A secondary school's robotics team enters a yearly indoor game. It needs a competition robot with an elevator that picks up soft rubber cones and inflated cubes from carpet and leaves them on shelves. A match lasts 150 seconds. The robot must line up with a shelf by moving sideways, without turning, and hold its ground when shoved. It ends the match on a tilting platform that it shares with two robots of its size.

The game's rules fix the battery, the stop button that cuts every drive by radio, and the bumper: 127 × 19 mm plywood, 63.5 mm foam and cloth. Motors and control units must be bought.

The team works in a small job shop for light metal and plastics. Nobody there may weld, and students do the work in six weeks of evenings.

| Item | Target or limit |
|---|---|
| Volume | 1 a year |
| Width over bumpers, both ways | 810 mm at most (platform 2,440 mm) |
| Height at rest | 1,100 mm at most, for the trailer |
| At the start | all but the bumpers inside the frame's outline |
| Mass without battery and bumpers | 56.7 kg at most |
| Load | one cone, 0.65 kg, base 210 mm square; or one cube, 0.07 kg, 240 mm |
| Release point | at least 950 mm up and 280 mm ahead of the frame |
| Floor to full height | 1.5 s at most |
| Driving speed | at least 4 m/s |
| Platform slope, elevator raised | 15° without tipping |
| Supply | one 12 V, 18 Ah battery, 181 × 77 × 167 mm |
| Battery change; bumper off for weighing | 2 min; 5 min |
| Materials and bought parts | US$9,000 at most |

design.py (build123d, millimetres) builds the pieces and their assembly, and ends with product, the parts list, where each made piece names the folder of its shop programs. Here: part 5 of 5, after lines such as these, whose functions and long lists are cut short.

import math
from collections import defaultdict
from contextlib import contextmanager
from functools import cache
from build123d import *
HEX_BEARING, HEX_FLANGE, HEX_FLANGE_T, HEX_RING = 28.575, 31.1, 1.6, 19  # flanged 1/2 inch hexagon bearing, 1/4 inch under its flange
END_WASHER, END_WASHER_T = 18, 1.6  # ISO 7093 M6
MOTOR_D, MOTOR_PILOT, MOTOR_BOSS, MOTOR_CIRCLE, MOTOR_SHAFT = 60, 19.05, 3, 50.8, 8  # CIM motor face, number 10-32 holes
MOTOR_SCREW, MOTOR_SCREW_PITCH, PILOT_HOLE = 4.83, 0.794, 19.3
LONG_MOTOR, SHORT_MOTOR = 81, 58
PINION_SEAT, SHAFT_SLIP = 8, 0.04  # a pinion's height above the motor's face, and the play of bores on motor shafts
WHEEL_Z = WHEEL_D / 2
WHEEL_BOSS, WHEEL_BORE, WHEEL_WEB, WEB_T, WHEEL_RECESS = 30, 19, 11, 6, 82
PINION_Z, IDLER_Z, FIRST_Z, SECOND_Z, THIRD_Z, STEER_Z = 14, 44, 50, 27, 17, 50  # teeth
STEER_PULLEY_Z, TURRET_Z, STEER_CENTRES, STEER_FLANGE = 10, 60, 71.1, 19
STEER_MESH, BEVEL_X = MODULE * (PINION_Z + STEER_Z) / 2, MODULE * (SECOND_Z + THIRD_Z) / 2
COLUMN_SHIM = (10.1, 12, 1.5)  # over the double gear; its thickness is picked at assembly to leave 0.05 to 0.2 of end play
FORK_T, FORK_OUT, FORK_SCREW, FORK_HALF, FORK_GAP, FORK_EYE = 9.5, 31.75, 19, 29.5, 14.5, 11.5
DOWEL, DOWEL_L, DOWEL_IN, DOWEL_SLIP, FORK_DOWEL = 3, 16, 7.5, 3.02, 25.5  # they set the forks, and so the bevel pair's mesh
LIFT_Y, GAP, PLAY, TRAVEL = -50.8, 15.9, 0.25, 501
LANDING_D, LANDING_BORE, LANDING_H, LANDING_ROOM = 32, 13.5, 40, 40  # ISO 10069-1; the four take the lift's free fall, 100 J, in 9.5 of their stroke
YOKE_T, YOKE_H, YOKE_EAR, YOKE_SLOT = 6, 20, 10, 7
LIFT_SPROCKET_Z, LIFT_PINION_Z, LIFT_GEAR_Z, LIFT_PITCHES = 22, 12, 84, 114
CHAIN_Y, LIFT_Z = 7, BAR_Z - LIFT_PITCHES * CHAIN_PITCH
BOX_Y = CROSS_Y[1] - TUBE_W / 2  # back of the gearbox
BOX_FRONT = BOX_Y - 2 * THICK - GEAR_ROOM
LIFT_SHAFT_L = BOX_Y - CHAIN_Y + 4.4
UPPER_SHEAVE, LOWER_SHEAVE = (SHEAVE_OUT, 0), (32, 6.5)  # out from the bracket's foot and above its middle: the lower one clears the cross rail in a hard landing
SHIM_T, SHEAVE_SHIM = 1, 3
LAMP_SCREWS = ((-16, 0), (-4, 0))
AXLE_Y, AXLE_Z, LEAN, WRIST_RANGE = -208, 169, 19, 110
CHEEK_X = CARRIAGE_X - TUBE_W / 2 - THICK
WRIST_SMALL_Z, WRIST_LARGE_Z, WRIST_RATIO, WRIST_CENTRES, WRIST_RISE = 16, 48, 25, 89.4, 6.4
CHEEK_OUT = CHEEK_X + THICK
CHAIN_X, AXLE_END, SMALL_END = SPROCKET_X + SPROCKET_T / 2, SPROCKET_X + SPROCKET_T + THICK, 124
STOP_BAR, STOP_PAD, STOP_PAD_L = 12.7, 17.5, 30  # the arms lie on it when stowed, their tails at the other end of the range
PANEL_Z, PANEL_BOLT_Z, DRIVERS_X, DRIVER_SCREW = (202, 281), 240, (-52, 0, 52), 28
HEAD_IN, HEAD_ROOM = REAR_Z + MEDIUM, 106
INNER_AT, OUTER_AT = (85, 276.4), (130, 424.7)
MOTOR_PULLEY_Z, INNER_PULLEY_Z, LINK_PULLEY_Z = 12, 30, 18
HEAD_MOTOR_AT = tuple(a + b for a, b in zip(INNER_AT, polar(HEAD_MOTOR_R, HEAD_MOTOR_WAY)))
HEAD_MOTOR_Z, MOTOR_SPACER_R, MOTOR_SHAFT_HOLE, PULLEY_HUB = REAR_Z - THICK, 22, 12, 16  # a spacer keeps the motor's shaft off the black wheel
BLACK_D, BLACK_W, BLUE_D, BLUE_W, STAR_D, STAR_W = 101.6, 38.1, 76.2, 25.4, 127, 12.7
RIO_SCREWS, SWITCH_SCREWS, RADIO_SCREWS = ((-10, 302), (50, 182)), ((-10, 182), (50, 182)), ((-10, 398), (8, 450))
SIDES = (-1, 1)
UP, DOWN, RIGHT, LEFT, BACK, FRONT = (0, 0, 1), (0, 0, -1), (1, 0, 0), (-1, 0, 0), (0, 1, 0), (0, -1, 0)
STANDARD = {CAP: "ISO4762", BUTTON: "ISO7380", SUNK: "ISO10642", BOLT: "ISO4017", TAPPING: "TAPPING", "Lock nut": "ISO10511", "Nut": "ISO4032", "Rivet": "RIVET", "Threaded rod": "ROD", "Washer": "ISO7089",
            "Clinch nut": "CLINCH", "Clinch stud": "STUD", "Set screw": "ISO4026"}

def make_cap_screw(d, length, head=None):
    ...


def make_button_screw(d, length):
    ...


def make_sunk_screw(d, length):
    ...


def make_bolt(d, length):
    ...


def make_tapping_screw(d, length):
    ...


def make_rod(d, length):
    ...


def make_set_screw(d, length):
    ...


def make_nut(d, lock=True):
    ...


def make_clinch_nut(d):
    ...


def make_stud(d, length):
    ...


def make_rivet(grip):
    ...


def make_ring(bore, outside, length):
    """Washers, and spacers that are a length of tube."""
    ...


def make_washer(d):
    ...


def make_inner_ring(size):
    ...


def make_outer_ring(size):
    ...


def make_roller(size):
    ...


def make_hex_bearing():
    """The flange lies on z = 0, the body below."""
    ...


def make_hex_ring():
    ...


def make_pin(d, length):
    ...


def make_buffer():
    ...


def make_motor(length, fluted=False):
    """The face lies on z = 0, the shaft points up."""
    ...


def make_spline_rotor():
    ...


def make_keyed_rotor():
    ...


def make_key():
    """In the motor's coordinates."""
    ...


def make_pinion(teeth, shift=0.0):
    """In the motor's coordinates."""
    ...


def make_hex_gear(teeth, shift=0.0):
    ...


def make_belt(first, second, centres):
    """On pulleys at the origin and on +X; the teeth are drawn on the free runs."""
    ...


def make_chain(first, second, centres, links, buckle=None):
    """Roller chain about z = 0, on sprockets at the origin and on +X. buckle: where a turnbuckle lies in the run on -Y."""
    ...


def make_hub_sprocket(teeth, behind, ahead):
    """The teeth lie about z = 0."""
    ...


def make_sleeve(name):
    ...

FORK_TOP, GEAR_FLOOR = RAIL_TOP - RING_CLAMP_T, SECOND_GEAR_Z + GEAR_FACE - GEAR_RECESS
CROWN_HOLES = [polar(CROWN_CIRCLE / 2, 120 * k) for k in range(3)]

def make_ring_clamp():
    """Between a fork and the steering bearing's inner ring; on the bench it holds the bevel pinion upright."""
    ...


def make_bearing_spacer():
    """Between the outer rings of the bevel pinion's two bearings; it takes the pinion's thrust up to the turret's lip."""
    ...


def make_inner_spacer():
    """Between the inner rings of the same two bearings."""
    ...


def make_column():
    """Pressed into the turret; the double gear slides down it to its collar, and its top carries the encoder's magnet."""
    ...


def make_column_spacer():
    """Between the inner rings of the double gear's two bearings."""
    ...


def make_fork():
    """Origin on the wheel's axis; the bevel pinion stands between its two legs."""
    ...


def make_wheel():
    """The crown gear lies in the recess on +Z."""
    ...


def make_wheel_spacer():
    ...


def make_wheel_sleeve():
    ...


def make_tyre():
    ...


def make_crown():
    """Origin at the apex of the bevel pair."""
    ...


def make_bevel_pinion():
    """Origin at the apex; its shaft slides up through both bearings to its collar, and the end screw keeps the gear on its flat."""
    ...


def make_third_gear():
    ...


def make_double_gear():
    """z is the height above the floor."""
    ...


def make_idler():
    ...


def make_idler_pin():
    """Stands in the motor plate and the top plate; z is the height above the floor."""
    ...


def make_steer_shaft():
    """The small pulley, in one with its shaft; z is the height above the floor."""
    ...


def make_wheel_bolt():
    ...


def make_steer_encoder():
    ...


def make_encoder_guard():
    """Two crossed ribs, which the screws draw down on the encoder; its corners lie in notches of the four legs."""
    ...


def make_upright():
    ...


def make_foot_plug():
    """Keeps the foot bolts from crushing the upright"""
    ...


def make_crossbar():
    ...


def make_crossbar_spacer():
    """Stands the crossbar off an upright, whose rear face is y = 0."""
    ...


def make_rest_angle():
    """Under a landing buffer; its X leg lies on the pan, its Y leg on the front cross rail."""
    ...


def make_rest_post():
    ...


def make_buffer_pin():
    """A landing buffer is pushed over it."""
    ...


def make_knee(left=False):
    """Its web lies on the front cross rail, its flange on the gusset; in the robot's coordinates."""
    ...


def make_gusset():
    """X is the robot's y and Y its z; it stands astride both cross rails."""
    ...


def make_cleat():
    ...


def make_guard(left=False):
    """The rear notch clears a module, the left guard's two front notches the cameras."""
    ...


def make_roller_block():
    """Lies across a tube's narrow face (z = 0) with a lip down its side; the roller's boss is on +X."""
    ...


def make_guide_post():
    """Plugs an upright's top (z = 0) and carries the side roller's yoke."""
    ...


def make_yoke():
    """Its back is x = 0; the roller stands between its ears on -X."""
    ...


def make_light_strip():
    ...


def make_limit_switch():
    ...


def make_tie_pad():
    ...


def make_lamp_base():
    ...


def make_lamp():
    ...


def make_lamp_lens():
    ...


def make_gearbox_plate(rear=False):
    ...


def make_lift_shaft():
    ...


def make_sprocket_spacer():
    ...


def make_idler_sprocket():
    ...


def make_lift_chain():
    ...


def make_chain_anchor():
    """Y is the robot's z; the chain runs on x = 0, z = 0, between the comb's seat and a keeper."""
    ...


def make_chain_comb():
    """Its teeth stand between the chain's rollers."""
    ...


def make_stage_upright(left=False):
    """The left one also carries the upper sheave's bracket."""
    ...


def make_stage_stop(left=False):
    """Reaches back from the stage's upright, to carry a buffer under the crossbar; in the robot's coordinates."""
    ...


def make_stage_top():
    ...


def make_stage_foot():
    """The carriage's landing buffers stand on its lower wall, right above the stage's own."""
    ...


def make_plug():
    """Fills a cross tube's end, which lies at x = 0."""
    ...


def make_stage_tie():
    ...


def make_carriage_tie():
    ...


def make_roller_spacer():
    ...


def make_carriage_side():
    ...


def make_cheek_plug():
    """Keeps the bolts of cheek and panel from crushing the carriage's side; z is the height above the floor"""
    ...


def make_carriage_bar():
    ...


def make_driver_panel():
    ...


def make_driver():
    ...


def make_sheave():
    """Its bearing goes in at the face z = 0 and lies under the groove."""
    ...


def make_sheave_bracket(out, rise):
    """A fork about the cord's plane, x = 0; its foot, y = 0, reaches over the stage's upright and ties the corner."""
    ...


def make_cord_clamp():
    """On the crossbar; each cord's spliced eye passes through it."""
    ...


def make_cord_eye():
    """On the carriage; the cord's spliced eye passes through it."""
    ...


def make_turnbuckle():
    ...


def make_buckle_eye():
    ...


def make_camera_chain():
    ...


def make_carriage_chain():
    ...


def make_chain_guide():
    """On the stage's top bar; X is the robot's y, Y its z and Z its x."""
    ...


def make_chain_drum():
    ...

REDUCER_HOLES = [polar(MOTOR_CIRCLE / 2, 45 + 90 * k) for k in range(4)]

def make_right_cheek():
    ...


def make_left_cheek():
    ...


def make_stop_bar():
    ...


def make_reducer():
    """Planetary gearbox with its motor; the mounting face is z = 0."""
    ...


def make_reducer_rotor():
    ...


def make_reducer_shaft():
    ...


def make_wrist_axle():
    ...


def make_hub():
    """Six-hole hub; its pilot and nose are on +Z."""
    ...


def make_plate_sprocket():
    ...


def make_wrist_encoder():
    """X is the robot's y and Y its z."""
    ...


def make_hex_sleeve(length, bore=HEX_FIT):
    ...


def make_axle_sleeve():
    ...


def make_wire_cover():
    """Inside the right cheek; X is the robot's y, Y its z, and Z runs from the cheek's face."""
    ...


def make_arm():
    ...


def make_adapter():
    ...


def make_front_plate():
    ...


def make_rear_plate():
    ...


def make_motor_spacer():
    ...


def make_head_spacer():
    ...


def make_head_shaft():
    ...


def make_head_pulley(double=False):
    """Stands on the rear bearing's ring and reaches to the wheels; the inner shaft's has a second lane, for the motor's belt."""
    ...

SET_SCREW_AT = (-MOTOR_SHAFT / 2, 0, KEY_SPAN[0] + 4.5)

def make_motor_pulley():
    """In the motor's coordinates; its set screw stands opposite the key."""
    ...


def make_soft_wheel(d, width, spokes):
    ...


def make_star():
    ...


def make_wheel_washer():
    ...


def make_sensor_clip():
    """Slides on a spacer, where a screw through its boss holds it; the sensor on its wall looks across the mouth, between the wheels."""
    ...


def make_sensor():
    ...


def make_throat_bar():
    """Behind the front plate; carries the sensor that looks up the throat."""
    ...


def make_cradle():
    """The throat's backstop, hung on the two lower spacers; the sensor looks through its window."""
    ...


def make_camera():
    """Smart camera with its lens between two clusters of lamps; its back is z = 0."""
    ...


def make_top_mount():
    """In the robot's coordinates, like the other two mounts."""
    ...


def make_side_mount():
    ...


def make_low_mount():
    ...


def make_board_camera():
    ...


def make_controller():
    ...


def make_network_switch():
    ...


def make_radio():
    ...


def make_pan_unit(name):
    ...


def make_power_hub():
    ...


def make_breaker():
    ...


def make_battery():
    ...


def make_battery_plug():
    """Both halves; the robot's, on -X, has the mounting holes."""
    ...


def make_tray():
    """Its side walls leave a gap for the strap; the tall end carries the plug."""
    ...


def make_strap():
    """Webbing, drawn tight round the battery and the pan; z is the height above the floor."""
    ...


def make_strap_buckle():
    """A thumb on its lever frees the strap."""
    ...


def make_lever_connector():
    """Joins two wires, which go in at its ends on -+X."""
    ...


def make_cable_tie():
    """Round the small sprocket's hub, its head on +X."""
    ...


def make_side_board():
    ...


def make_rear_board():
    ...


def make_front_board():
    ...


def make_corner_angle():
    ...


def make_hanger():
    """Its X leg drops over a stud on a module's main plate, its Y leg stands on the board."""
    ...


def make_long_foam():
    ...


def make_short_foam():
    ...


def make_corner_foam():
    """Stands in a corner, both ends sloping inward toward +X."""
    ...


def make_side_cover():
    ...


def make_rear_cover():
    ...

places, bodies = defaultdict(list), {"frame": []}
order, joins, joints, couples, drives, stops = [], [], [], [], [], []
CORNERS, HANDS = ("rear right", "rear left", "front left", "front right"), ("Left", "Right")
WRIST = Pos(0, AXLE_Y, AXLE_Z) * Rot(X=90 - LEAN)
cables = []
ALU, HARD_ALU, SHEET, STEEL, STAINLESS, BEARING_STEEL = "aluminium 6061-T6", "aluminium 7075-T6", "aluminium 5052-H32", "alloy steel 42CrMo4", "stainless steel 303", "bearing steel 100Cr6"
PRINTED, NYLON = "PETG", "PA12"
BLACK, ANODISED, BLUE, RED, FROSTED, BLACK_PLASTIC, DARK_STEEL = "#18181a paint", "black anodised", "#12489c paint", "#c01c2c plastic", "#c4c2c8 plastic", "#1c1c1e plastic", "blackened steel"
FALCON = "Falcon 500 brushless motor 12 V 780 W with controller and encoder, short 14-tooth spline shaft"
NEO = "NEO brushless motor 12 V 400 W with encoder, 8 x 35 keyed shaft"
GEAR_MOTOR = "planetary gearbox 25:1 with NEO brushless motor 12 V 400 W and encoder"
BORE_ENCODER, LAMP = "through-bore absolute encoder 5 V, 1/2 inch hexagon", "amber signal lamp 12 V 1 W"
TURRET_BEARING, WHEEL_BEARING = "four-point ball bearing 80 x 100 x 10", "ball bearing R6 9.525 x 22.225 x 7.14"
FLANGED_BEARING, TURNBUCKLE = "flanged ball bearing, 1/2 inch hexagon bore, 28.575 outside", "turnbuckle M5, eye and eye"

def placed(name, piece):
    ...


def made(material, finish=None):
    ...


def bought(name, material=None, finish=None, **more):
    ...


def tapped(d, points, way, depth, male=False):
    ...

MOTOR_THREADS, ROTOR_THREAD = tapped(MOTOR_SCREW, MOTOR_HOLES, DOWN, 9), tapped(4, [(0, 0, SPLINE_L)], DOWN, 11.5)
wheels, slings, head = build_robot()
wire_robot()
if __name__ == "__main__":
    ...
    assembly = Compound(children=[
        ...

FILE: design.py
        *placed("Ring clamp", make_ring_clamp()),  # Ring clamp
        *placed("Bearing spacer", make_bearing_spacer()),  # Bearing spacer
        *placed("Inner spacer", make_inner_spacer()),  # Inner spacer
        *placed("Column", make_column()),  # Column
        *placed("Column spacer", make_column_spacer()),  # Column spacer
        *placed("Column shim", make_ring(*COLUMN_SHIM)),  # Column shim
        *placed("Fork", make_fork()),  # Fork
        *placed("Fork dowel", make_pin(DOWEL, DOWEL_L)),  # Fork dowel
        *placed("Wheel hub", make_wheel()),  # Wheel hub
        *placed("Wheel spacer", make_wheel_spacer()),  # Wheel spacer
        *placed("Wheel sleeve", make_wheel_sleeve()),  # Wheel sleeve
        *placed("Idler pin", make_idler_pin()),  # Idler pin
        *placed("Encoder guard", make_encoder_guard()),  # Encoder guard
        *placed("Tyre", make_tyre()),  # Tyre
        *placed("Crown gear", make_crown()),  # Crown gear
        *placed("Bevel pinion", make_bevel_pinion()),  # Bevel pinion
        *placed("Third gear", make_third_gear()),  # Third gear
        *placed("Double gear", make_double_gear()),  # Double gear
        *placed("Idler gear", make_idler()),  # Idler gear
        *placed("Steering gear", make_hex_gear(STEER_Z)),  # Steering gear
        *placed("Module pinion", make_pinion(PINION_Z)),  # Module pinion
        *placed("Pinion spacer", make_ring(MOTOR_SHAFT + 0.1, 10, PINION_SEAT - MOTOR_BOSS)),  # Pinion spacer
        *placed("Steering pulley shaft", make_steer_shaft()),  # Steering pulley shaft
        *placed("Steering belt", make_belt(TURRET_Z, STEER_PULLEY_Z, STEER_CENTRES)),  # Steering belt
        *placed("Wheel bolt", make_wheel_bolt()),  # Wheel bolt
        *placed("Encoder magnet", make_pin(6, 3)),  # Encoder magnet
        *placed("Steering encoder", make_steer_encoder()),  # Steering encoder
        *placed("Steering bearing", make_outer_ring("turret")),  # Steering bearing
        *placed("Steering bearing ring", make_inner_ring("turret")),  # Steering bearing ring
        *placed("Bearing R6", make_outer_ring("R6")),  # Bearing R6
        *placed("Bearing R6 ring", make_inner_ring("R6")),  # Bearing R6 ring
        *placed("Bearing 608", make_outer_ring("608")),  # Bearing 608
        *placed("Bearing 608 ring", make_inner_ring("608")),  # Bearing 608 ring
        *placed("Bearing 626", make_outer_ring("626")),  # Bearing 626
        *placed("Bearing 626 ring", make_inner_ring("626")),  # Bearing 626 ring
        *placed("Bearing 686", make_outer_ring("686")),  # Bearing 686
        *placed("Bearing 686 ring", make_inner_ring("686")),  # Bearing 686 ring
        *placed("Bearing 6800", make_outer_ring("6800")),  # Bearing 6800
        *placed("Bearing 6800 ring", make_inner_ring("6800")),  # Bearing 6800 ring
        *placed("Long motor", make_motor(LONG_MOTOR, fluted=True)),  # Long motor
        *placed("Long rotor", make_spline_rotor()),  # Long rotor
        *placed("Motor screw", make_button_screw(MOTOR_SCREW, 12.7)),  # Motor screw
        *placed("Upright", make_upright()),  # Upright
        *placed("Foot plug", make_foot_plug()),  # Foot plug
        *placed("Crossbar", make_crossbar()),  # Crossbar
        *placed("Bar sleeve", make_sleeve("Bar sleeve")),  # Bar sleeve
        *placed("Crossbar spacer", make_crossbar_spacer()),  # Crossbar spacer
        *placed("Rest angle", make_rest_angle()),  # Rest angle
        *placed("Rest post", make_rest_post()),  # Rest post
        *placed("Buffer pin", make_buffer_pin()),  # Buffer pin
        *placed("Landing buffer", make_ring(LANDING_BORE, LANDING_D, LANDING_H)),  # Landing buffer
        *placed("Tower gusset", make_gusset()),  # Tower gusset
        *placed("Gusset cleat", make_cleat()),  # Gusset cleat
        *placed("Left knee", make_knee(left=True)),  # Left knee
        *placed("Right knee", make_knee()),  # Right knee
        *placed("Left guard", make_guard(left=True)),  # Left guard
        *placed("Right guard", make_guard()),  # Right guard
        *placed("Roller block", make_roller_block()),  # Roller block
        *placed("Guide post", make_guide_post()),  # Guide post
        *placed("Roller yoke", make_yoke()),  # Roller yoke
        *placed("Guide roller", make_roller("626")),  # Guide roller
        *placed("Side roller", make_roller("696")),  # Side roller
        *placed("Roller pin", make_pin(6, 2 * YOKE_EAR)),  # Roller pin
        *placed("Buffer", make_buffer()),  # Buffer
        *placed("Light strip", make_light_strip()),  # Light strip
        *placed("Limit switch", make_limit_switch()),  # Limit switch
        *placed("Limit magnet", make_pin(6, 3)),  # Limit magnet
        *placed("Tie pad", make_tie_pad()),  # Tie pad
        *placed("Lamp base", make_lamp_base()),  # Lamp base
        *placed("Signal lamp", make_lamp()),  # Signal lamp
        *placed("Signal lamp lens", make_lamp_lens()),  # Signal lamp lens
        *placed("Gearbox rear plate", make_gearbox_plate(rear=True)),  # Gearbox rear plate
        *placed("Gearbox front plate", make_gearbox_plate()),  # Gearbox front plate
        *placed("Lift shaft", make_lift_shaft()),  # Lift shaft
        *placed("Sprocket spacer", make_sprocket_spacer()),  # Sprocket spacer
        *placed("Chain anchor", make_chain_anchor()),  # Chain anchor
        *placed("Chain comb", make_chain_comb()),  # Chain comb
        *placed("Lift gear", make_hex_gear(LIFT_GEAR_Z, -0.3)),  # Lift gear
        *placed("Lift pinion", make_pinion(LIFT_PINION_Z, 0.3)),  # Lift pinion

        *placed("Lift sprocket", make_hub_sprocket(LIFT_SPROCKET_Z, BOX_FRONT - CHAIN_Y, LIFT_SHAFT_L - BOX_Y + CHAIN_Y)),  # Lift sprocket
        *placed("Idler sprocket", make_idler_sprocket()),  # Idler sprocket
        *placed("Lift chain", make_lift_chain()),  # Lift chain
        *placed("Sprocket shim", make_ring(8.1, 12, SHIM_T)),  # Sprocket shim
        *placed("Hexagon bearing", make_hex_bearing()),  # Hexagon bearing
        *placed("Hexagon bearing ring", make_hex_ring()),  # Hexagon bearing ring
        *placed("End washer", make_ring(6.4, END_WASHER, END_WASHER_T)),  # End washer
        *placed("Left stage upright", make_stage_upright(left=True)),  # Left stage upright
        *placed("Right stage upright", make_stage_upright()),  # Right stage upright
        *placed("Left stage stop", make_stage_stop(left=True)),  # Left stage stop
        *placed("Right stage stop", make_stage_stop()),  # Right stage stop
        *placed("Stage top", make_stage_top()),  # Stage top
        *placed("Stage foot", make_stage_foot()),  # Stage foot
        *placed("Foot sleeve", make_sleeve("Foot sleeve")),  # Foot sleeve
        *placed("Tube plug", make_plug()),  # Tube plug
        *placed("Stage tie", make_stage_tie()),  # Stage tie
        *placed("Carriage side", make_carriage_side()),  # Carriage side
        *placed("Cheek plug", make_cheek_plug()),  # Cheek plug
        *placed("Carriage bar", make_carriage_bar()),  # Carriage bar
        *placed("Carriage tie", make_carriage_tie()),  # Carriage tie
        *placed("Roller spacer", make_roller_spacer()),  # Roller spacer
        *placed("Driver panel", make_driver_panel()),  # Driver panel
        *placed("Motor controller", make_driver()),  # Motor controller
        *placed("Sheave", make_sheave()),  # Sheave
        *placed("Lower sheave bracket", make_sheave_bracket(*LOWER_SHEAVE)),  # Lower sheave bracket
        *placed("Upper sheave bracket", make_sheave_bracket(*UPPER_SHEAVE)),  # Upper sheave bracket
        *placed("Shim", make_ring(6.1, 9, SHEAVE_SHIM)),  # Shim
        *placed("Cord clamp", make_cord_clamp()),  # Cord clamp
        *placed("Cord eye", make_cord_eye()),  # Cord eye
        *placed("Cord turnbuckle", make_turnbuckle()),  # Cord turnbuckle
        *placed("Turnbuckle eye", make_buckle_eye()),  # Turnbuckle eye
        *placed("Camera cable chain", make_camera_chain()),  # Camera cable chain
        *placed("Carriage cable chain", make_carriage_chain()),  # Carriage cable chain
        *placed("Chain guide", make_chain_guide()),  # Chain guide
        *placed("Chain drum", make_chain_drum()),  # Chain drum
        *placed("Right cheek", make_right_cheek()),  # Right cheek
        *placed("Left cheek", make_left_cheek()),  # Left cheek
        *placed("Stop bar", make_stop_bar()),  # Stop bar
        *placed("Stop pad", make_ring(STOP_BAR, STOP_PAD, STOP_PAD_L)),  # Stop pad
        *placed("Wrist axle", make_wrist_axle()),  # Wrist axle
        *placed("Hub", make_hub()),  # Hub
        *placed("Axle sleeve", make_axle_sleeve()),  # Axle sleeve
        *placed("Wire cover", make_wire_cover()),  # Wire cover
        *placed("Arm", make_arm()),  # Arm
        *placed("Adapter", make_adapter()),  # Adapter
        *placed("Wrist gear motor", make_reducer()),  # Wrist gear motor
        *placed("Wrist motor rotor", make_reducer_rotor()),  # Wrist motor rotor
        *placed("Wrist gearbox shaft", make_reducer_shaft()),  # Wrist gearbox shaft
        *placed("Wrist plate sprocket", make_plate_sprocket()),  # Wrist plate sprocket
        *placed("Wrist small sprocket", make_hub_sprocket(WRIST_SMALL_Z, CHAIN_X - CHEEK_OUT, SMALL_END - CHAIN_X)),  # Wrist small sprocket
        *placed("Wrist chain", make_chain(WRIST_LARGE_Z, WRIST_SMALL_Z, WRIST_CENTRES, 62)),  # Wrist chain
        *placed("Wrist encoder", make_wrist_encoder()),  # Wrist encoder
        *placed("Wrist encoder ring", make_hex_sleeve(AXLE_END - CHEEK_OUT - HEX_FLANGE_T)),  # Wrist encoder ring
        *placed("Front head plate", make_front_plate()),  # Front head plate
        *placed("Rear head plate", make_rear_plate()),  # Rear head plate
        *placed("Head spacer", make_head_spacer()),  # Head spacer
        *placed("Head shaft", make_head_shaft()),  # Head shaft
        *placed("Inner pulley", make_head_pulley(double=True)),  # Inner pulley
        *placed("Outer pulley", make_head_pulley()),  # Outer pulley
        *placed("Wheel washer", make_wheel_washer()),  # Wheel washer
        *placed("Sensor clip", make_sensor_clip()),  # Sensor clip
        *placed("Throat bar", make_throat_bar()),  # Throat bar
        *placed("Throat cradle", make_cradle()),  # Throat cradle
        *placed("Motor pulley", make_motor_pulley()),  # Motor pulley
        *placed("Link belt", make_belt(LINK_PULLEY_Z, LINK_PULLEY_Z, math.dist(INNER_AT, OUTER_AT))),  # Link belt
        *placed("Motor belt", make_belt(INNER_PULLEY_Z, MOTOR_PULLEY_Z, math.dist(INNER_AT, HEAD_MOTOR_AT))),  # Motor belt
        *placed("Short motor", make_motor(SHORT_MOTOR)),  # Short motor
        *placed("Short rotor", make_keyed_rotor()),  # Short rotor
        *placed("Motor key", make_key()),  # Motor key
        *placed("Motor spacer", make_motor_spacer()),  # Motor spacer
        *placed("Head motor screw", make_button_screw(MOTOR_SCREW, 19.05)),  # Head motor screw
        *placed("Black wheel", make_soft_wheel(BLACK_D, BLACK_W, 12)),  # Black wheel
        *placed("Blue wheel", make_soft_wheel(BLUE_D, BLUE_W, 10)),  # Blue wheel
        *placed("Star wheel", make_star()),  # Star wheel
        *placed("Piece sensor", make_sensor()),  # Piece sensor
        *placed("Top camera mount", make_top_mount()),  # Top camera mount
        *placed("Side camera mount", make_side_mount()),  # Side camera mount
        *placed("Low camera mount", make_low_mount()),  # Low camera mount
        *placed("Battery tray", make_tray()),  # Battery tray
        *placed("Battery strap", make_strap()),  # Battery strap
        *placed("Strap buckle", make_strap_buckle()),  # Strap buckle
        *placed("Smart camera", make_camera()),  # Smart camera
        *placed("Board camera", make_board_camera()),  # Board camera
        *placed("Robot controller", make_controller()),  # Robot controller
        *placed("Network switch", make_network_switch()),  # Network switch
        *placed("Radio", make_radio()),  # Radio
        *placed("Power hub", make_power_hub()),  # Power hub
        *placed("Main breaker", make_breaker()),  # Main breaker
        *placed("Regulator", make_pan_unit("Regulator")),  # Regulator
        *placed("Gyro", make_pan_unit("Gyro")),  # Gyro
        *placed("Vision computer", make_pan_unit("Vision computer")),  # Vision computer
        *placed("Battery", make_battery()),  # Battery
        *placed("Battery plug", make_battery_plug()),  # Battery plug
        *placed("Lever connector", make_lever_connector()),  # Lever connector
        *placed("Cable tie", make_cable_tie()),  # Cable tie
        *placed("Rear board", make_rear_board()),  # Rear board
        *placed("Side board", make_side_board()),  # Side board
        *placed("Front board", make_front_board()),  # Front board
        *placed("Corner angle", make_corner_angle()),  # Corner angle
        *placed("Bumper hanger", make_hanger()),  # Bumper hanger
        *placed("Long foam", make_long_foam()),  # Long foam
        *placed("Short foam", make_short_foam()),  # Short foam
        *placed("Corner foam", make_corner_foam()),  # Corner foam
        *placed("Side bumper cover", make_side_cover()),  # Side bumper cover
        *placed("Rear bumper cover", make_rear_cover()),  # Rear bumper cover
        *placed("Cap screw M4x12", make_cap_screw(4, 12)),  # Cap screw M4x12
        *placed("Cap screw M4x20", make_cap_screw(4, 20)),  # Cap screw M4x20
        *placed("Cap screw M5x10", make_cap_screw(5, 10)),  # Cap screw M5x10
        *placed("Cap screw M5x14", make_cap_screw(5, 14)),  # Cap screw M5x14
        *placed("Cap screw M5x25", make_cap_screw(5, 25)),  # Cap screw M5x25
        *placed("Cap screw M5x35", make_cap_screw(5, 35)),  # Cap screw M5x35
        *placed("Cap screw M5x40", make_cap_screw(5, 40)),  # Cap screw M5x40
        *placed("Cap screw M5x45", make_cap_screw(5, 45)),  # Cap screw M5x45
        *placed("Cap screw M5x50", make_cap_screw(5, 50)),  # Cap screw M5x50
        *placed("Cap screw M5x65", make_cap_screw(5, 65)),  # Cap screw M5x65
        *placed("Cap screw M5x70", make_cap_screw(5, 70)),  # Cap screw M5x70
        *placed("Cap screw M5x75", make_cap_screw(5, 75)),  # Cap screw M5x75
        *placed("Cap screw M5x90", make_cap_screw(5, 90)),  # Cap screw M5x90
        *placed("Cap screw M5x100", make_cap_screw(5, 100)),  # Cap screw M5x100
        *placed("Cap screw M6x20", make_cap_screw(6, 20)),  # Cap screw M6x20
        *placed("Cap screw M6x25", make_cap_screw(6, 25)),  # Cap screw M6x25
        *placed("Cap screw M6x30", make_cap_screw(6, 30)),  # Cap screw M6x30
        *placed("Cap screw M6x65", make_cap_screw(6, 65)),  # Cap screw M6x65
        *placed("Cap screw M8x60", make_cap_screw(8, 60)),  # Cap screw M8x60
        *placed("Button screw M3x20", make_button_screw(3, 20)),  # Button screw M3x20
        *placed("Button screw M3x25", make_button_screw(3, 25)),  # Button screw M3x25
        *placed("Button screw M4x8", make_button_screw(4, 8)),  # Button screw M4x8
        *placed("Button screw M4x10", make_button_screw(4, 10)),  # Button screw M4x10
        *placed("Button screw M4x16", make_button_screw(4, 16)),  # Button screw M4x16
        *placed("Button screw M4x20", make_button_screw(4, 20)),  # Button screw M4x20
        *placed("Button screw M4x40", make_button_screw(4, 40)),  # Button screw M4x40
        *placed("Button screw M5x8", make_button_screw(5, 8)),  # Button screw M5x8
        *placed("Button screw M5x10", make_button_screw(5, 10)),  # Button screw M5x10
        *placed("Button screw M5x16", make_button_screw(5, 16)),  # Button screw M5x16
        *placed("Button screw M5x20", make_button_screw(5, 20)),  # Button screw M5x20
        *placed("Button screw M5x30", make_button_screw(5, 30)),  # Button screw M5x30
        *placed("Button screw M5x40", make_button_screw(5, 40)),  # Button screw M5x40
        *placed("Button screw M5x60", make_button_screw(5, 60)),  # Button screw M5x60
        *placed("Button screw M6x12", make_button_screw(6, 12)),  # Button screw M6x12
        *placed("Button screw M6x16", make_button_screw(6, 16)),  # Button screw M6x16
        *placed("Button screw M6x25", make_button_screw(6, 25)),  # Button screw M6x25
        *placed("Countersunk screw M5x16", make_sunk_screw(5, 16)),  # Countersunk screw M5x16
        *placed("Hexagon bolt M5x70", make_bolt(5, 70)),  # Hexagon bolt M5x70
        *placed("Hexagon bolt M5x80", make_bolt(5, 80)),  # Hexagon bolt M5x80
        *placed("Hexagon bolt M6x12", make_bolt(6, 12)),  # Hexagon bolt M6x12
        *placed("Hexagon bolt M6x16", make_bolt(6, 16)),  # Hexagon bolt M6x16
        *placed("Hexagon bolt M6x25", make_bolt(6, 25)),  # Hexagon bolt M6x25
        *placed("Tapping screw 2.9x9.5", make_tapping_screw(2.9, 9.5)),  # Tapping screw 2.9x9.5
        *placed("Tapping screw 4.8x19", make_tapping_screw(4.8, 19)),  # Tapping screw 4.8x19
        *placed("Set screw M4x4", make_set_screw(4, 4)),  # Set screw M4x4
        *placed("Lock nut M3", make_nut(3)),  # Lock nut M3
        *placed("Lock nut M4", make_nut(4)),  # Lock nut M4
        *placed("Lock nut M5", make_nut(5)),  # Lock nut M5
        *placed("Lock nut M6", make_nut(6)),  # Lock nut M6
        *placed("Lock nut M8", make_nut(8)),  # Lock nut M8
        *placed("Nut M5", make_nut(5, lock=False)),  # Nut M5
        *placed("Rivet 4.8x3.6", make_rivet(3.6)),  # Rivet 4.8x3.6
        *placed("Rivet 4.8x4.8", make_rivet(4.8)),  # Rivet 4.8x4.8
        *placed("Rivet 4.8x5.7", make_rivet(5.7)),  # Rivet 4.8x5.7
        *placed("Rivet 4.8x6.4", make_rivet(6.4)),  # Rivet 4.8x6.4
        *placed("Rivet 4.8x7.95", make_rivet(7.95)),  # Rivet 4.8x7.95
        *placed("Rivet 4.8x9.55", make_rivet(9.55)),  # Rivet 4.8x9.55
        *placed("Rivet 4.8x9.6", make_rivet(9.6)),  # Rivet 4.8x9.6
        *placed("Rivet 4.8x10", make_rivet(10)),  # Rivet 4.8x10
        *placed("Rivet 4.8x11", make_rivet(11)),  # Rivet 4.8x11
        *placed("Rivet 4.8x11.15", make_rivet(11.15)),  # Rivet 4.8x11.15
        *placed("Rivet 4.8x11.95", make_rivet(11.95)),  # Rivet 4.8x11.95
        *placed("Rivet 4.8x17.5", make_rivet(17.5)),  # Rivet 4.8x17.5
        *placed("Threaded rod M5x145", make_rod(5, 145)),  # Threaded rod M5x145
        *placed("Washer M4", make_washer(4)),  # Washer M4
        *placed("Washer M6", make_washer(6)),  # Washer M6
        *placed("Clinch nut M4", make_clinch_nut(4)),  # Clinch nut M4
        *placed("Clinch stud M3x25", make_stud(3, 25)),  # Clinch stud M3x25
        *placed("Clinch stud M4x10", make_stud(4, 10)),  # Clinch stud M4x10
    ])

    pieces = {
        # frame
        "Belly pan": made(ALU, BLACK),
        "End rail": made(ALU, BLACK),
        "Side rail": made(ALU, BLACK),
        "Front cross rail": made(ALU, BLACK),
        "Rear cross rail": made(ALU, BLACK),
        "Frame tie": made(ALU, BLACK),
        "Rail plug": made(ALU),
        "Cable duct": bought("nylon tube 16 x 19", "PA6", BLACK_PLASTIC),
        "Rail sleeve": made(ALU),
        "Corner post": made(ALU),
        # swerve modules
        "Module main plate": made(ALU, ANODISED),
        "Module motor plate": made(ALU, ANODISED),
        "Module top plate": made(ALU, ANODISED),
        "Module post": made(ALU),
        "Gear spacer": made(ALU),
        "Turret": made(ALU),
        "Ring clamp": made(ALU),
        "Bearing spacer": made(ALU),
        "Inner spacer": made(ALU),
        "Column": made(STAINLESS),
        "Column spacer": made(ALU),
        "Column shim": bought("shim ring 10 x 12 x 1.5", STEEL),
        "Fork": made(ALU),
        "Fork dowel": bought("ISO2338 3x16"),
        "Wheel hub": made(ALU),
        "Wheel spacer": made(ALU),
        "Wheel sleeve": made(ALU),
        "Idler pin": made(STAINLESS),
        "Encoder guard": made(NYLON, BLACK_PLASTIC),
        "Tyre": bought("nitrile tread for a 4 x 1.5 inch wheel", "rubber", "black rubber"),
        "Crown gear": bought("bevel gear 45 teeth, module 1.5", STEEL, threads=tapped(4, [(*p, BEVEL_X - WHEEL_WEB) for p in CROWN_HOLES], DOWN, 7)),
        "Bevel pinion": bought("bevel pinion shaft 15 teeth, module 1.5", STEEL, threads=tapped(4, [(0, 0, GEAR_FLOOR - WHEEL_Z)], DOWN, 12)),
        "Third gear": bought("spur gear 17 teeth, 20 DP", STEEL),
        "Double gear": bought("double spur gear 50 and 27 teeth, 20 DP", STEEL),
        "Idler gear": bought("spur gear 44 teeth, 20 DP, bearing bore", STEEL),
        "Steering gear": bought("spur gear 50 teeth, 20 DP, 1/2 inch hexagon bore", HARD_ALU),
        "Module pinion": bought("motor pinion 14 teeth, 20 DP, Falcon spline bore", STEEL),
        "Pinion spacer": bought("motor shaft spacer 8 x 10 x 5", STEEL),
        "Steering pulley shaft": bought("HTD 5M pulley shaft 10 teeth", STEEL),
        "Steering belt": bought("toothed belt 340-5M-9", "rubber", "black rubber"),
        "Wheel bolt": bought("shoulder bolt 3/8 x 2 1/2 inch", STEEL, threads=tapped(8, [(0, 0, -2 * FORK_OUT)], DOWN, 12, male=True)),
        "Encoder magnet": bought("encoder magnet 6 x 3, neodymium, diametrically magnetised", STEEL),
        "Steering encoder": bought("CANcoder magnetic absolute encoder 12 V", "ABS", "grey plastic", grams=15),
        "Steering bearing": bought(TURRET_BEARING, BEARING_STEEL),
        "Steering bearing ring": bought(TURRET_BEARING, BEARING_STEEL),
        "Bearing R6": bought(WHEEL_BEARING, BEARING_STEEL),
        "Bearing R6 ring": bought(WHEEL_BEARING, BEARING_STEEL),
        "Bearing 608": bought("BEARING 608"),
        "Bearing 608 ring": bought("BEARING 608"),
        "Bearing 626": bought("BEARING 626"),
        "Bearing 626 ring": bought("BEARING 626"),
        "Bearing 686": bought("BEARING 686"),
        "Bearing 686 ring": bought("BEARING 686"),
        "Bearing 6800": bought("BEARING 6800"),
        "Bearing 6800 ring": bought("BEARING 6800"),
        "Long motor": bought(FALCON, ALU, "black paint", grams=470, threads=MOTOR_THREADS),
        "Long rotor": bought(FALCON, STEEL, grams=30, threads=ROTOR_THREAD),
        "Motor screw": bought("button head screw 10-32 x 1/2", STEEL, threads=tapped(MOTOR_SCREW, [(0, 0, 0)], DOWN, 12.7, male=True)),
        # tower
        "Upright": made(ALU, BLACK),
        "Foot plug": made(ALU),
        "Crossbar": made(ALU, BLACK),
        "Bar sleeve": made(ALU),
        "Crossbar spacer": made(ALU, ANODISED),
        "Rest angle": made(ALU, BLACK),
        "Rest post": made(ALU),
        "Buffer pin": made(ALU),
        "Landing buffer": bought("elastomer spring ISO 10069-1 32 x 13.5 x 40, polyurethane 95A", "TPU", BLACK_PLASTIC),
        "Tower gusset": made(ALU, BLUE),
        "Gusset cleat": made(ALU),
        "Left knee": made(SHEET, BLACK),
        "Right knee": made(SHEET, BLACK),
        "Left guard": made("PC", FROSTED),
        "Right guard": made("PC", FROSTED),
        "Roller block": made(ALU, ANODISED),
        "Guide post": made(ALU, ANODISED),
        "Roller yoke": made(ALU, ANODISED),
        "Guide roller": bought("BEARING 626"),
        "Side roller": bought("BEARING 696"),
        "Roller pin": bought("ISO2338 6x20"),
        "Buffer": bought("rubber buffer 20 x 15, M5", "rubber", "black rubber", threads=tapped(5, [(0, 0, 0)], UP, 10)),
        "Light strip": bought("addressable LED strip 12 V 6 W, self-adhesive", "PC", "white plastic", grams=12),
        "Limit switch": bought("magnetic limit switch 5 V", "ABS", BLACK_PLASTIC, grams=6),
        "Limit magnet": bought("MAGNET 6x3"),
        "Tie pad": bought("cable tie mount 28 x 28, self-adhesive", "PA6", BLACK_PLASTIC, grams=2),
        "Lamp base": made(PRINTED, BLACK_PLASTIC),
        "Signal lamp": bought(LAMP, "PC", BLACK_PLASTIC, grams=45, threads=tapped(4, LAMP_SCREWS, UP, 14)),
        "Signal lamp lens": bought(LAMP, "PC", "#f06a10 plastic", grams=10),
        # lift drive
        "Gearbox rear plate": made(ALU, ANODISED),
        "Gearbox front plate": made(ALU, ANODISED),
        "Lift shaft": made(HARD_ALU),
        "Sprocket spacer": made(ALU),
        "Chain anchor": made(ALU),
        "Chain comb": made("stainless steel 304"),
        "Lift gear": bought("spur gear 84 teeth, 20 DP, 1/2 inch hexagon bore", HARD_ALU, ANODISED),
        "Lift pinion": bought("motor pinion 12 teeth, 20 DP, Falcon spline bore", STEEL),
        "Lift sprocket": bought("sprocket ANSI 25, 22 teeth, 1/2 inch hexagon bore", HARD_ALU, ANODISED),
        "Idler sprocket": bought("idler sprocket ANSI 25, 22 teeth, bearing bore", HARD_ALU, ANODISED),
        "Lift chain": bought("roller chain ANSI 25, 250 links, with turnbuckle", STEEL, DARK_STEEL, grams=230),
        "Sprocket shim": bought("shim ring 8 x 12 x 1", STEEL),
        "Hexagon bearing": bought(FLANGED_BEARING, BEARING_STEEL),
        "Hexagon bearing ring": bought(FLANGED_BEARING, BEARING_STEEL),
        "End washer": bought("large washer ISO 7093 M6", STEEL, "zinc steel"),
        # stage and carriage
        "Left stage upright": made(ALU, BLACK),
        "Right stage upright": made(ALU, BLACK),
        "Left stage stop": made(SHEET, BLACK),
        "Right stage stop": made(SHEET, BLACK),
        "Stage top": made(ALU, BLACK),
        "Stage foot": made(ALU, BLACK),
        "Foot sleeve": made(ALU),
        "Tube plug": made(ALU),
        "Stage tie": made(ALU, BLACK),
        "Carriage side": made(ALU, BLACK),
        "Cheek plug": made(ALU),
        "Carriage bar": made(ALU, BLACK),
        "Carriage tie": made(ALU, BLACK),
        "Roller spacer": made(ALU),
        "Driver panel": made("PC", BLACK_PLASTIC),
        "Motor controller": bought("SPARK MAX brushless motor controller 12 V 60 A", "ABS", BLACK_PLASTIC, grams=113, threads=tapped(4, [(0, s * DRIVER_SCREW) for s in SIDES], UP, 9)),
        "Sheave": made("acetal (POM)", BLACK_PLASTIC),
        "Lower sheave bracket": made(ALU, ANODISED),
        "Upper sheave bracket": made(ALU, ANODISED),
        "Shim": bought("spacer ring 6 x 9 x 3", STEEL),
        "Cord clamp": made(ALU, ANODISED),
        "Cord eye": made(ALU),
        "Cord turnbuckle": bought(TURNBUCKLE, ALU, "#1f4fb0 paint"),
        "Turnbuckle eye": bought(TURNBUCKLE, STEEL, DARK_STEEL),
        "Camera cable chain": bought("cable chain 10 x 18, 0.7 m", "PA6", BLACK_PLASTIC),
        "Carriage cable chain": bought("cable chain 13 x 23, 0.7 m", "PA6", BLACK_PLASTIC),
        "Chain guide": made(NYLON, BLACK_PLASTIC),
        "Chain drum": made("acetal (POM)", BLACK_PLASTIC),
        # wrist
        "Right cheek": made(ALU, BLACK),
        "Left cheek": made(ALU, BLACK),
        "Stop bar": made(STEEL, DARK_STEEL),
        "Stop pad": bought("polyurethane tube 1/2 x 11/16 inch, 90A, 30 long", "TPU", BLACK_PLASTIC),
        "Wrist axle": made(STEEL, DARK_STEEL),
        "Hub": made(HARD_ALU, ANODISED),
        "Axle sleeve": made(PRINTED, BLACK_PLASTIC),
        "Wire cover": made(PRINTED, "white plastic"),
        "Arm": made(ALU, BLACK),
        "Adapter": made(ALU),
        "Wrist gear motor": bought(GEAR_MOTOR, ALU, "black paint", grams=720, threads=tapped(5, REDUCER_HOLES, DOWN, 12)),
        "Wrist motor rotor": bought(GEAR_MOTOR, STEEL, grams=130),
        "Wrist gearbox shaft": bought(GEAR_MOTOR, STEEL, grams=120, threads=tapped(6, [(0, 0, SMALL_END - CHEEK_X)], DOWN, 13)),
        "Wrist plate sprocket": bought("plate sprocket ANSI 25, 48 teeth", HARD_ALU, ANODISED),
        "Wrist small sprocket": bought("sprocket ANSI 25, 16 teeth, 1/2 inch hexagon bore", STEEL, DARK_STEEL),
        "Wrist chain": bought("heavy roller chain 25H, 62 links", STEEL, DARK_STEEL, grams=55),
        "Wrist encoder": bought(BORE_ENCODER, "ABS", BLACK_PLASTIC, grams=18),
        "Wrist encoder ring": bought(BORE_ENCODER, "PA6", BLACK_PLASTIC, grams=3),
        # head
        "Front head plate": made("PC", "#3a3a3c plastic"),
        "Rear head plate": made("PC", BLACK_PLASTIC),
        "Head spacer": made(ALU, "#1f4fb0 anodised"),
        "Head shaft": made(HARD_ALU),
        "Inner pulley": made(NYLON, BLACK_PLASTIC),
        "Outer pulley": made(NYLON, BLACK_PLASTIC),
        "Wheel washer": made(PRINTED, "white plastic"),
        "Sensor clip": made(PRINTED, BLACK_PLASTIC),
        "Throat bar": made(PRINTED, BLACK_PLASTIC),
        "Throat cradle": made(NYLON, "#3a3a3c plastic"),
        "Motor pulley": bought("HTD 5M pulley 12 teeth, 8 bore with 2 keyway and set screw", ALU, threads=tapped(4, [SET_SCREW_AT], LEFT, (PULLEY_HUB - MOTOR_SHAFT) / 2)),
        "Link belt": bought("toothed belt 400-5M-9", "rubber", "black rubber"),
        "Motor belt": bought("toothed belt 205-5M-9", "rubber", "black rubber"),
        "Short motor": bought(NEO, ALU, "black paint", grams=395, threads=MOTOR_THREADS),
        "Short rotor": bought(NEO, STEEL, grams=30),
        "Motor key": bought("parallel key DIN 6885 B 2 x 2 x 18", STEEL),
        "Motor spacer": made(ALU, ANODISED),
        "Head motor screw": bought("button head screw 10-32 x 3/4", STEEL, threads=tapped(MOTOR_SCREW, [(0, 0, 0)], DOWN, 19.05, male=True)),
        "Black wheel": bought("compliant wheel 4 inch, 60A, hexagon bore", "TPU", "#26262a plastic"),
        "Blue wheel": bought("compliant wheel 3 inch, 50A, hexagon bore", "TPU", "#2f6cc8 plastic"),
        "Star wheel": bought("compliant star 5 inch, 45A, hexagon bore", "TPU", "#c8384a plastic"),
        "Piece sensor": bought("time-of-flight proximity sensor module 5 V, three-wire digital output", "FR4", BLACK_PLASTIC, grams=4),
        # cameras, control units and battery
        "Top camera mount": made(NYLON, BLACK_PLASTIC),
        "Side camera mount": made(NYLON, BLACK_PLASTIC),
        "Low camera mount": made(NYLON, "#4a4a4c plastic"),
        "Battery tray": made(SHEET, BLACK),
        "Battery strap": bought("polyester webbing 25 wide, 0.7 m", "fabric", BLACK_PLASTIC, grams=15),
        "Strap buckle": bought("cam buckle for 25 webbing", "PA6", BLACK_PLASTIC),
        "Smart camera": bought("Limelight smart camera 12 V 10 W", "ABS", BLACK_PLASTIC, grams=110),
        "Board camera": bought("board camera 3.3 V with M12 lens", "FR4", BLACK_PLASTIC, grams=20),
        "Robot controller": bought("roboRIO robot controller 12 V 45 W", "ABS", "grey plastic", grams=330, threads=tapped(4, RIO_SCREWS, DOWN, 12)),
        "Network switch": bought("5-port Ethernet switch 12 V 3 W", "ABS", BLACK_PLASTIC, grams=220, threads=tapped(4, SWITCH_SCREWS, UP, 12)),
        "Radio": bought("wireless bridge 12 V 12 W", "ABS", "white plastic", grams=150, threads=tapped(4, RADIO_SCREWS, UP, 12)),
        "Power hub": bought("power distribution hub 12 V, 20 channels with 40 A breakers and 5 A fuses", "ABS", BLACK_PLASTIC, grams=520),
        "Main breaker": bought("main circuit breaker and switch 120 A", "ABS", BLACK_PLASTIC, grams=110),
        "Regulator": bought("voltage regulator module 12 V to 12 V 2 A and 5 V 5 A", "ABS", BLACK_PLASTIC, grams=50),
        "Gyro": bought("inertial sensor 12 V with CAN", "ABS", BLACK_PLASTIC, grams=30),
        "Vision computer": bought("single-board computer in a case 5 V 15 W", "ABS", BLACK_PLASTIC, grams=120),
        "Battery": bought("sealed lead-acid battery 12 V 18 Ah", "ABS", BLACK_PLASTIC, grams=5800),
        "Battery plug": bought("SB50 two-pole battery connector, mated pair, 120 A", "PC", RED, grams=60),
        "Lever connector": bought("two-pole inline lever connector 32 A", "PC", "#e87828 plastic", grams=3),
        "Cable tie": bought("cable tie 4.8 wide", "PA6", BLACK_PLASTIC),
        "Rear board": made("plywood", "black paint"),
        "Side board": made("plywood", "black paint"),
        "Front board": made("plywood", "black paint"),
        "Corner angle": made(ALU, BLACK),
        "Bumper hanger": made(ALU, BLACK),
        "Long foam": made("foam", "blue plastic"),
        "Short foam": made("foam", "blue plastic"),
        "Corner foam": made("foam", "blue plastic"),
        "Side bumper cover": made("fabric", RED),
        "Rear bumper cover": made("fabric", RED),
        **{name: bought(f"{STANDARD[kind]} {size}", finish="zinc steel") for name in places for kind, _, size in [name.rpartition(" ")] if kind in STANDARD}}
    steer = lambda angle: {f"{corner} steering": angle for corner in CORNERS}
    spin = lambda angle: {"left inner wheels": -angle, "right inner wheels": angle}
    product = {
        "name": "FRC competition robot with elevator",
        "yearly": 1,
        "pieces": {name: piece if "bought" in piece else {"folder": name.lower().replace(" ", "_"), **piece} for name, piece in pieces.items()},
        "bodies": bodies, "joins": joins, "joints": joints, "couples": couples, "drives": drives, "stops": stops, "slings": slings, "order": order,
        "rolls": {"along": FRONT, "wheels": wheels},
        "tools": [{"on": head, "at": tuple((WRIST * Pos(0, (INNER_AT[1] + OUTER_AT[1]) / 2, HEAD_IN + HEAD_ROOM / 2)).position), "payload_kg": 0.65}],
        "spec": {"grams": 49000, "volts": 12},  # the mass is an estimate, with battery and bumpers
        # 12 V main rail: battery 18 Ah, 13 mm2 leads, plug, 120 A main breaker (the hard stop), power hub.
        # 12 V 40 A branches, 3.3 mm2 pairs: eight module motors and two lift motors, each with controller and encoder inside; three 60 A motor
        #   controllers on the carriage, through the tower's sleeve and the carriage's cable chain. Each feeds one motor with three phases and reads its encoder.
        # 12 V branches with 5 A fuses: robot controller; regulator; side camera; top camera, through the camera's cable chain; each light strip;
        #   the four steering encoders and the gyro, on a pair beside the bus.
        # Regulator, 12 V 2 A: radio and network switch. Regulator, 5 V 5 A: vision computer, with the low camera on its ribbon.
        # Robot controller's ports: signal lamp, both limit switches, the light strips' data, Ethernet to the switch.
        # CAN bus, yellow and green: robot controller, front left module, gyro, front right, rear right, rear left, lift motors, the carriage's three
        #   motor controllers, and back down to the power hub; the 120 ohm terminators in the robot controller and the hub close its two ends.
        # Motor controllers' 5 V data ports: the wrist encoder, and on three cores each piece sensor, whose output switches a limit input.
        # The operator's stop button disables all drives by radio, and the controllers then short their motors. No axis has a holding brake: the buffers take a fall.
        "cables": cables,
        "show": [
            {"move": {"wrist": WRIST_RANGE}, "seconds": 0.8},
            {"move": {"roll": 300, **spin(720)}, "seconds": 1.2},
            {"move": {"wrist": 20, **steer(90)}, "seconds": 0.8},
            {"move": {"lift": TRAVEL, **steer(0)}, "seconds": 1.4},
            {"move": {"wrist": 95}, "seconds": 0.6},
            {"move": spin(0), "seconds": 0.6},
            {"move": {"wrist": 0, "lift": 0, "roll": 0}, "seconds": 1.4}]}
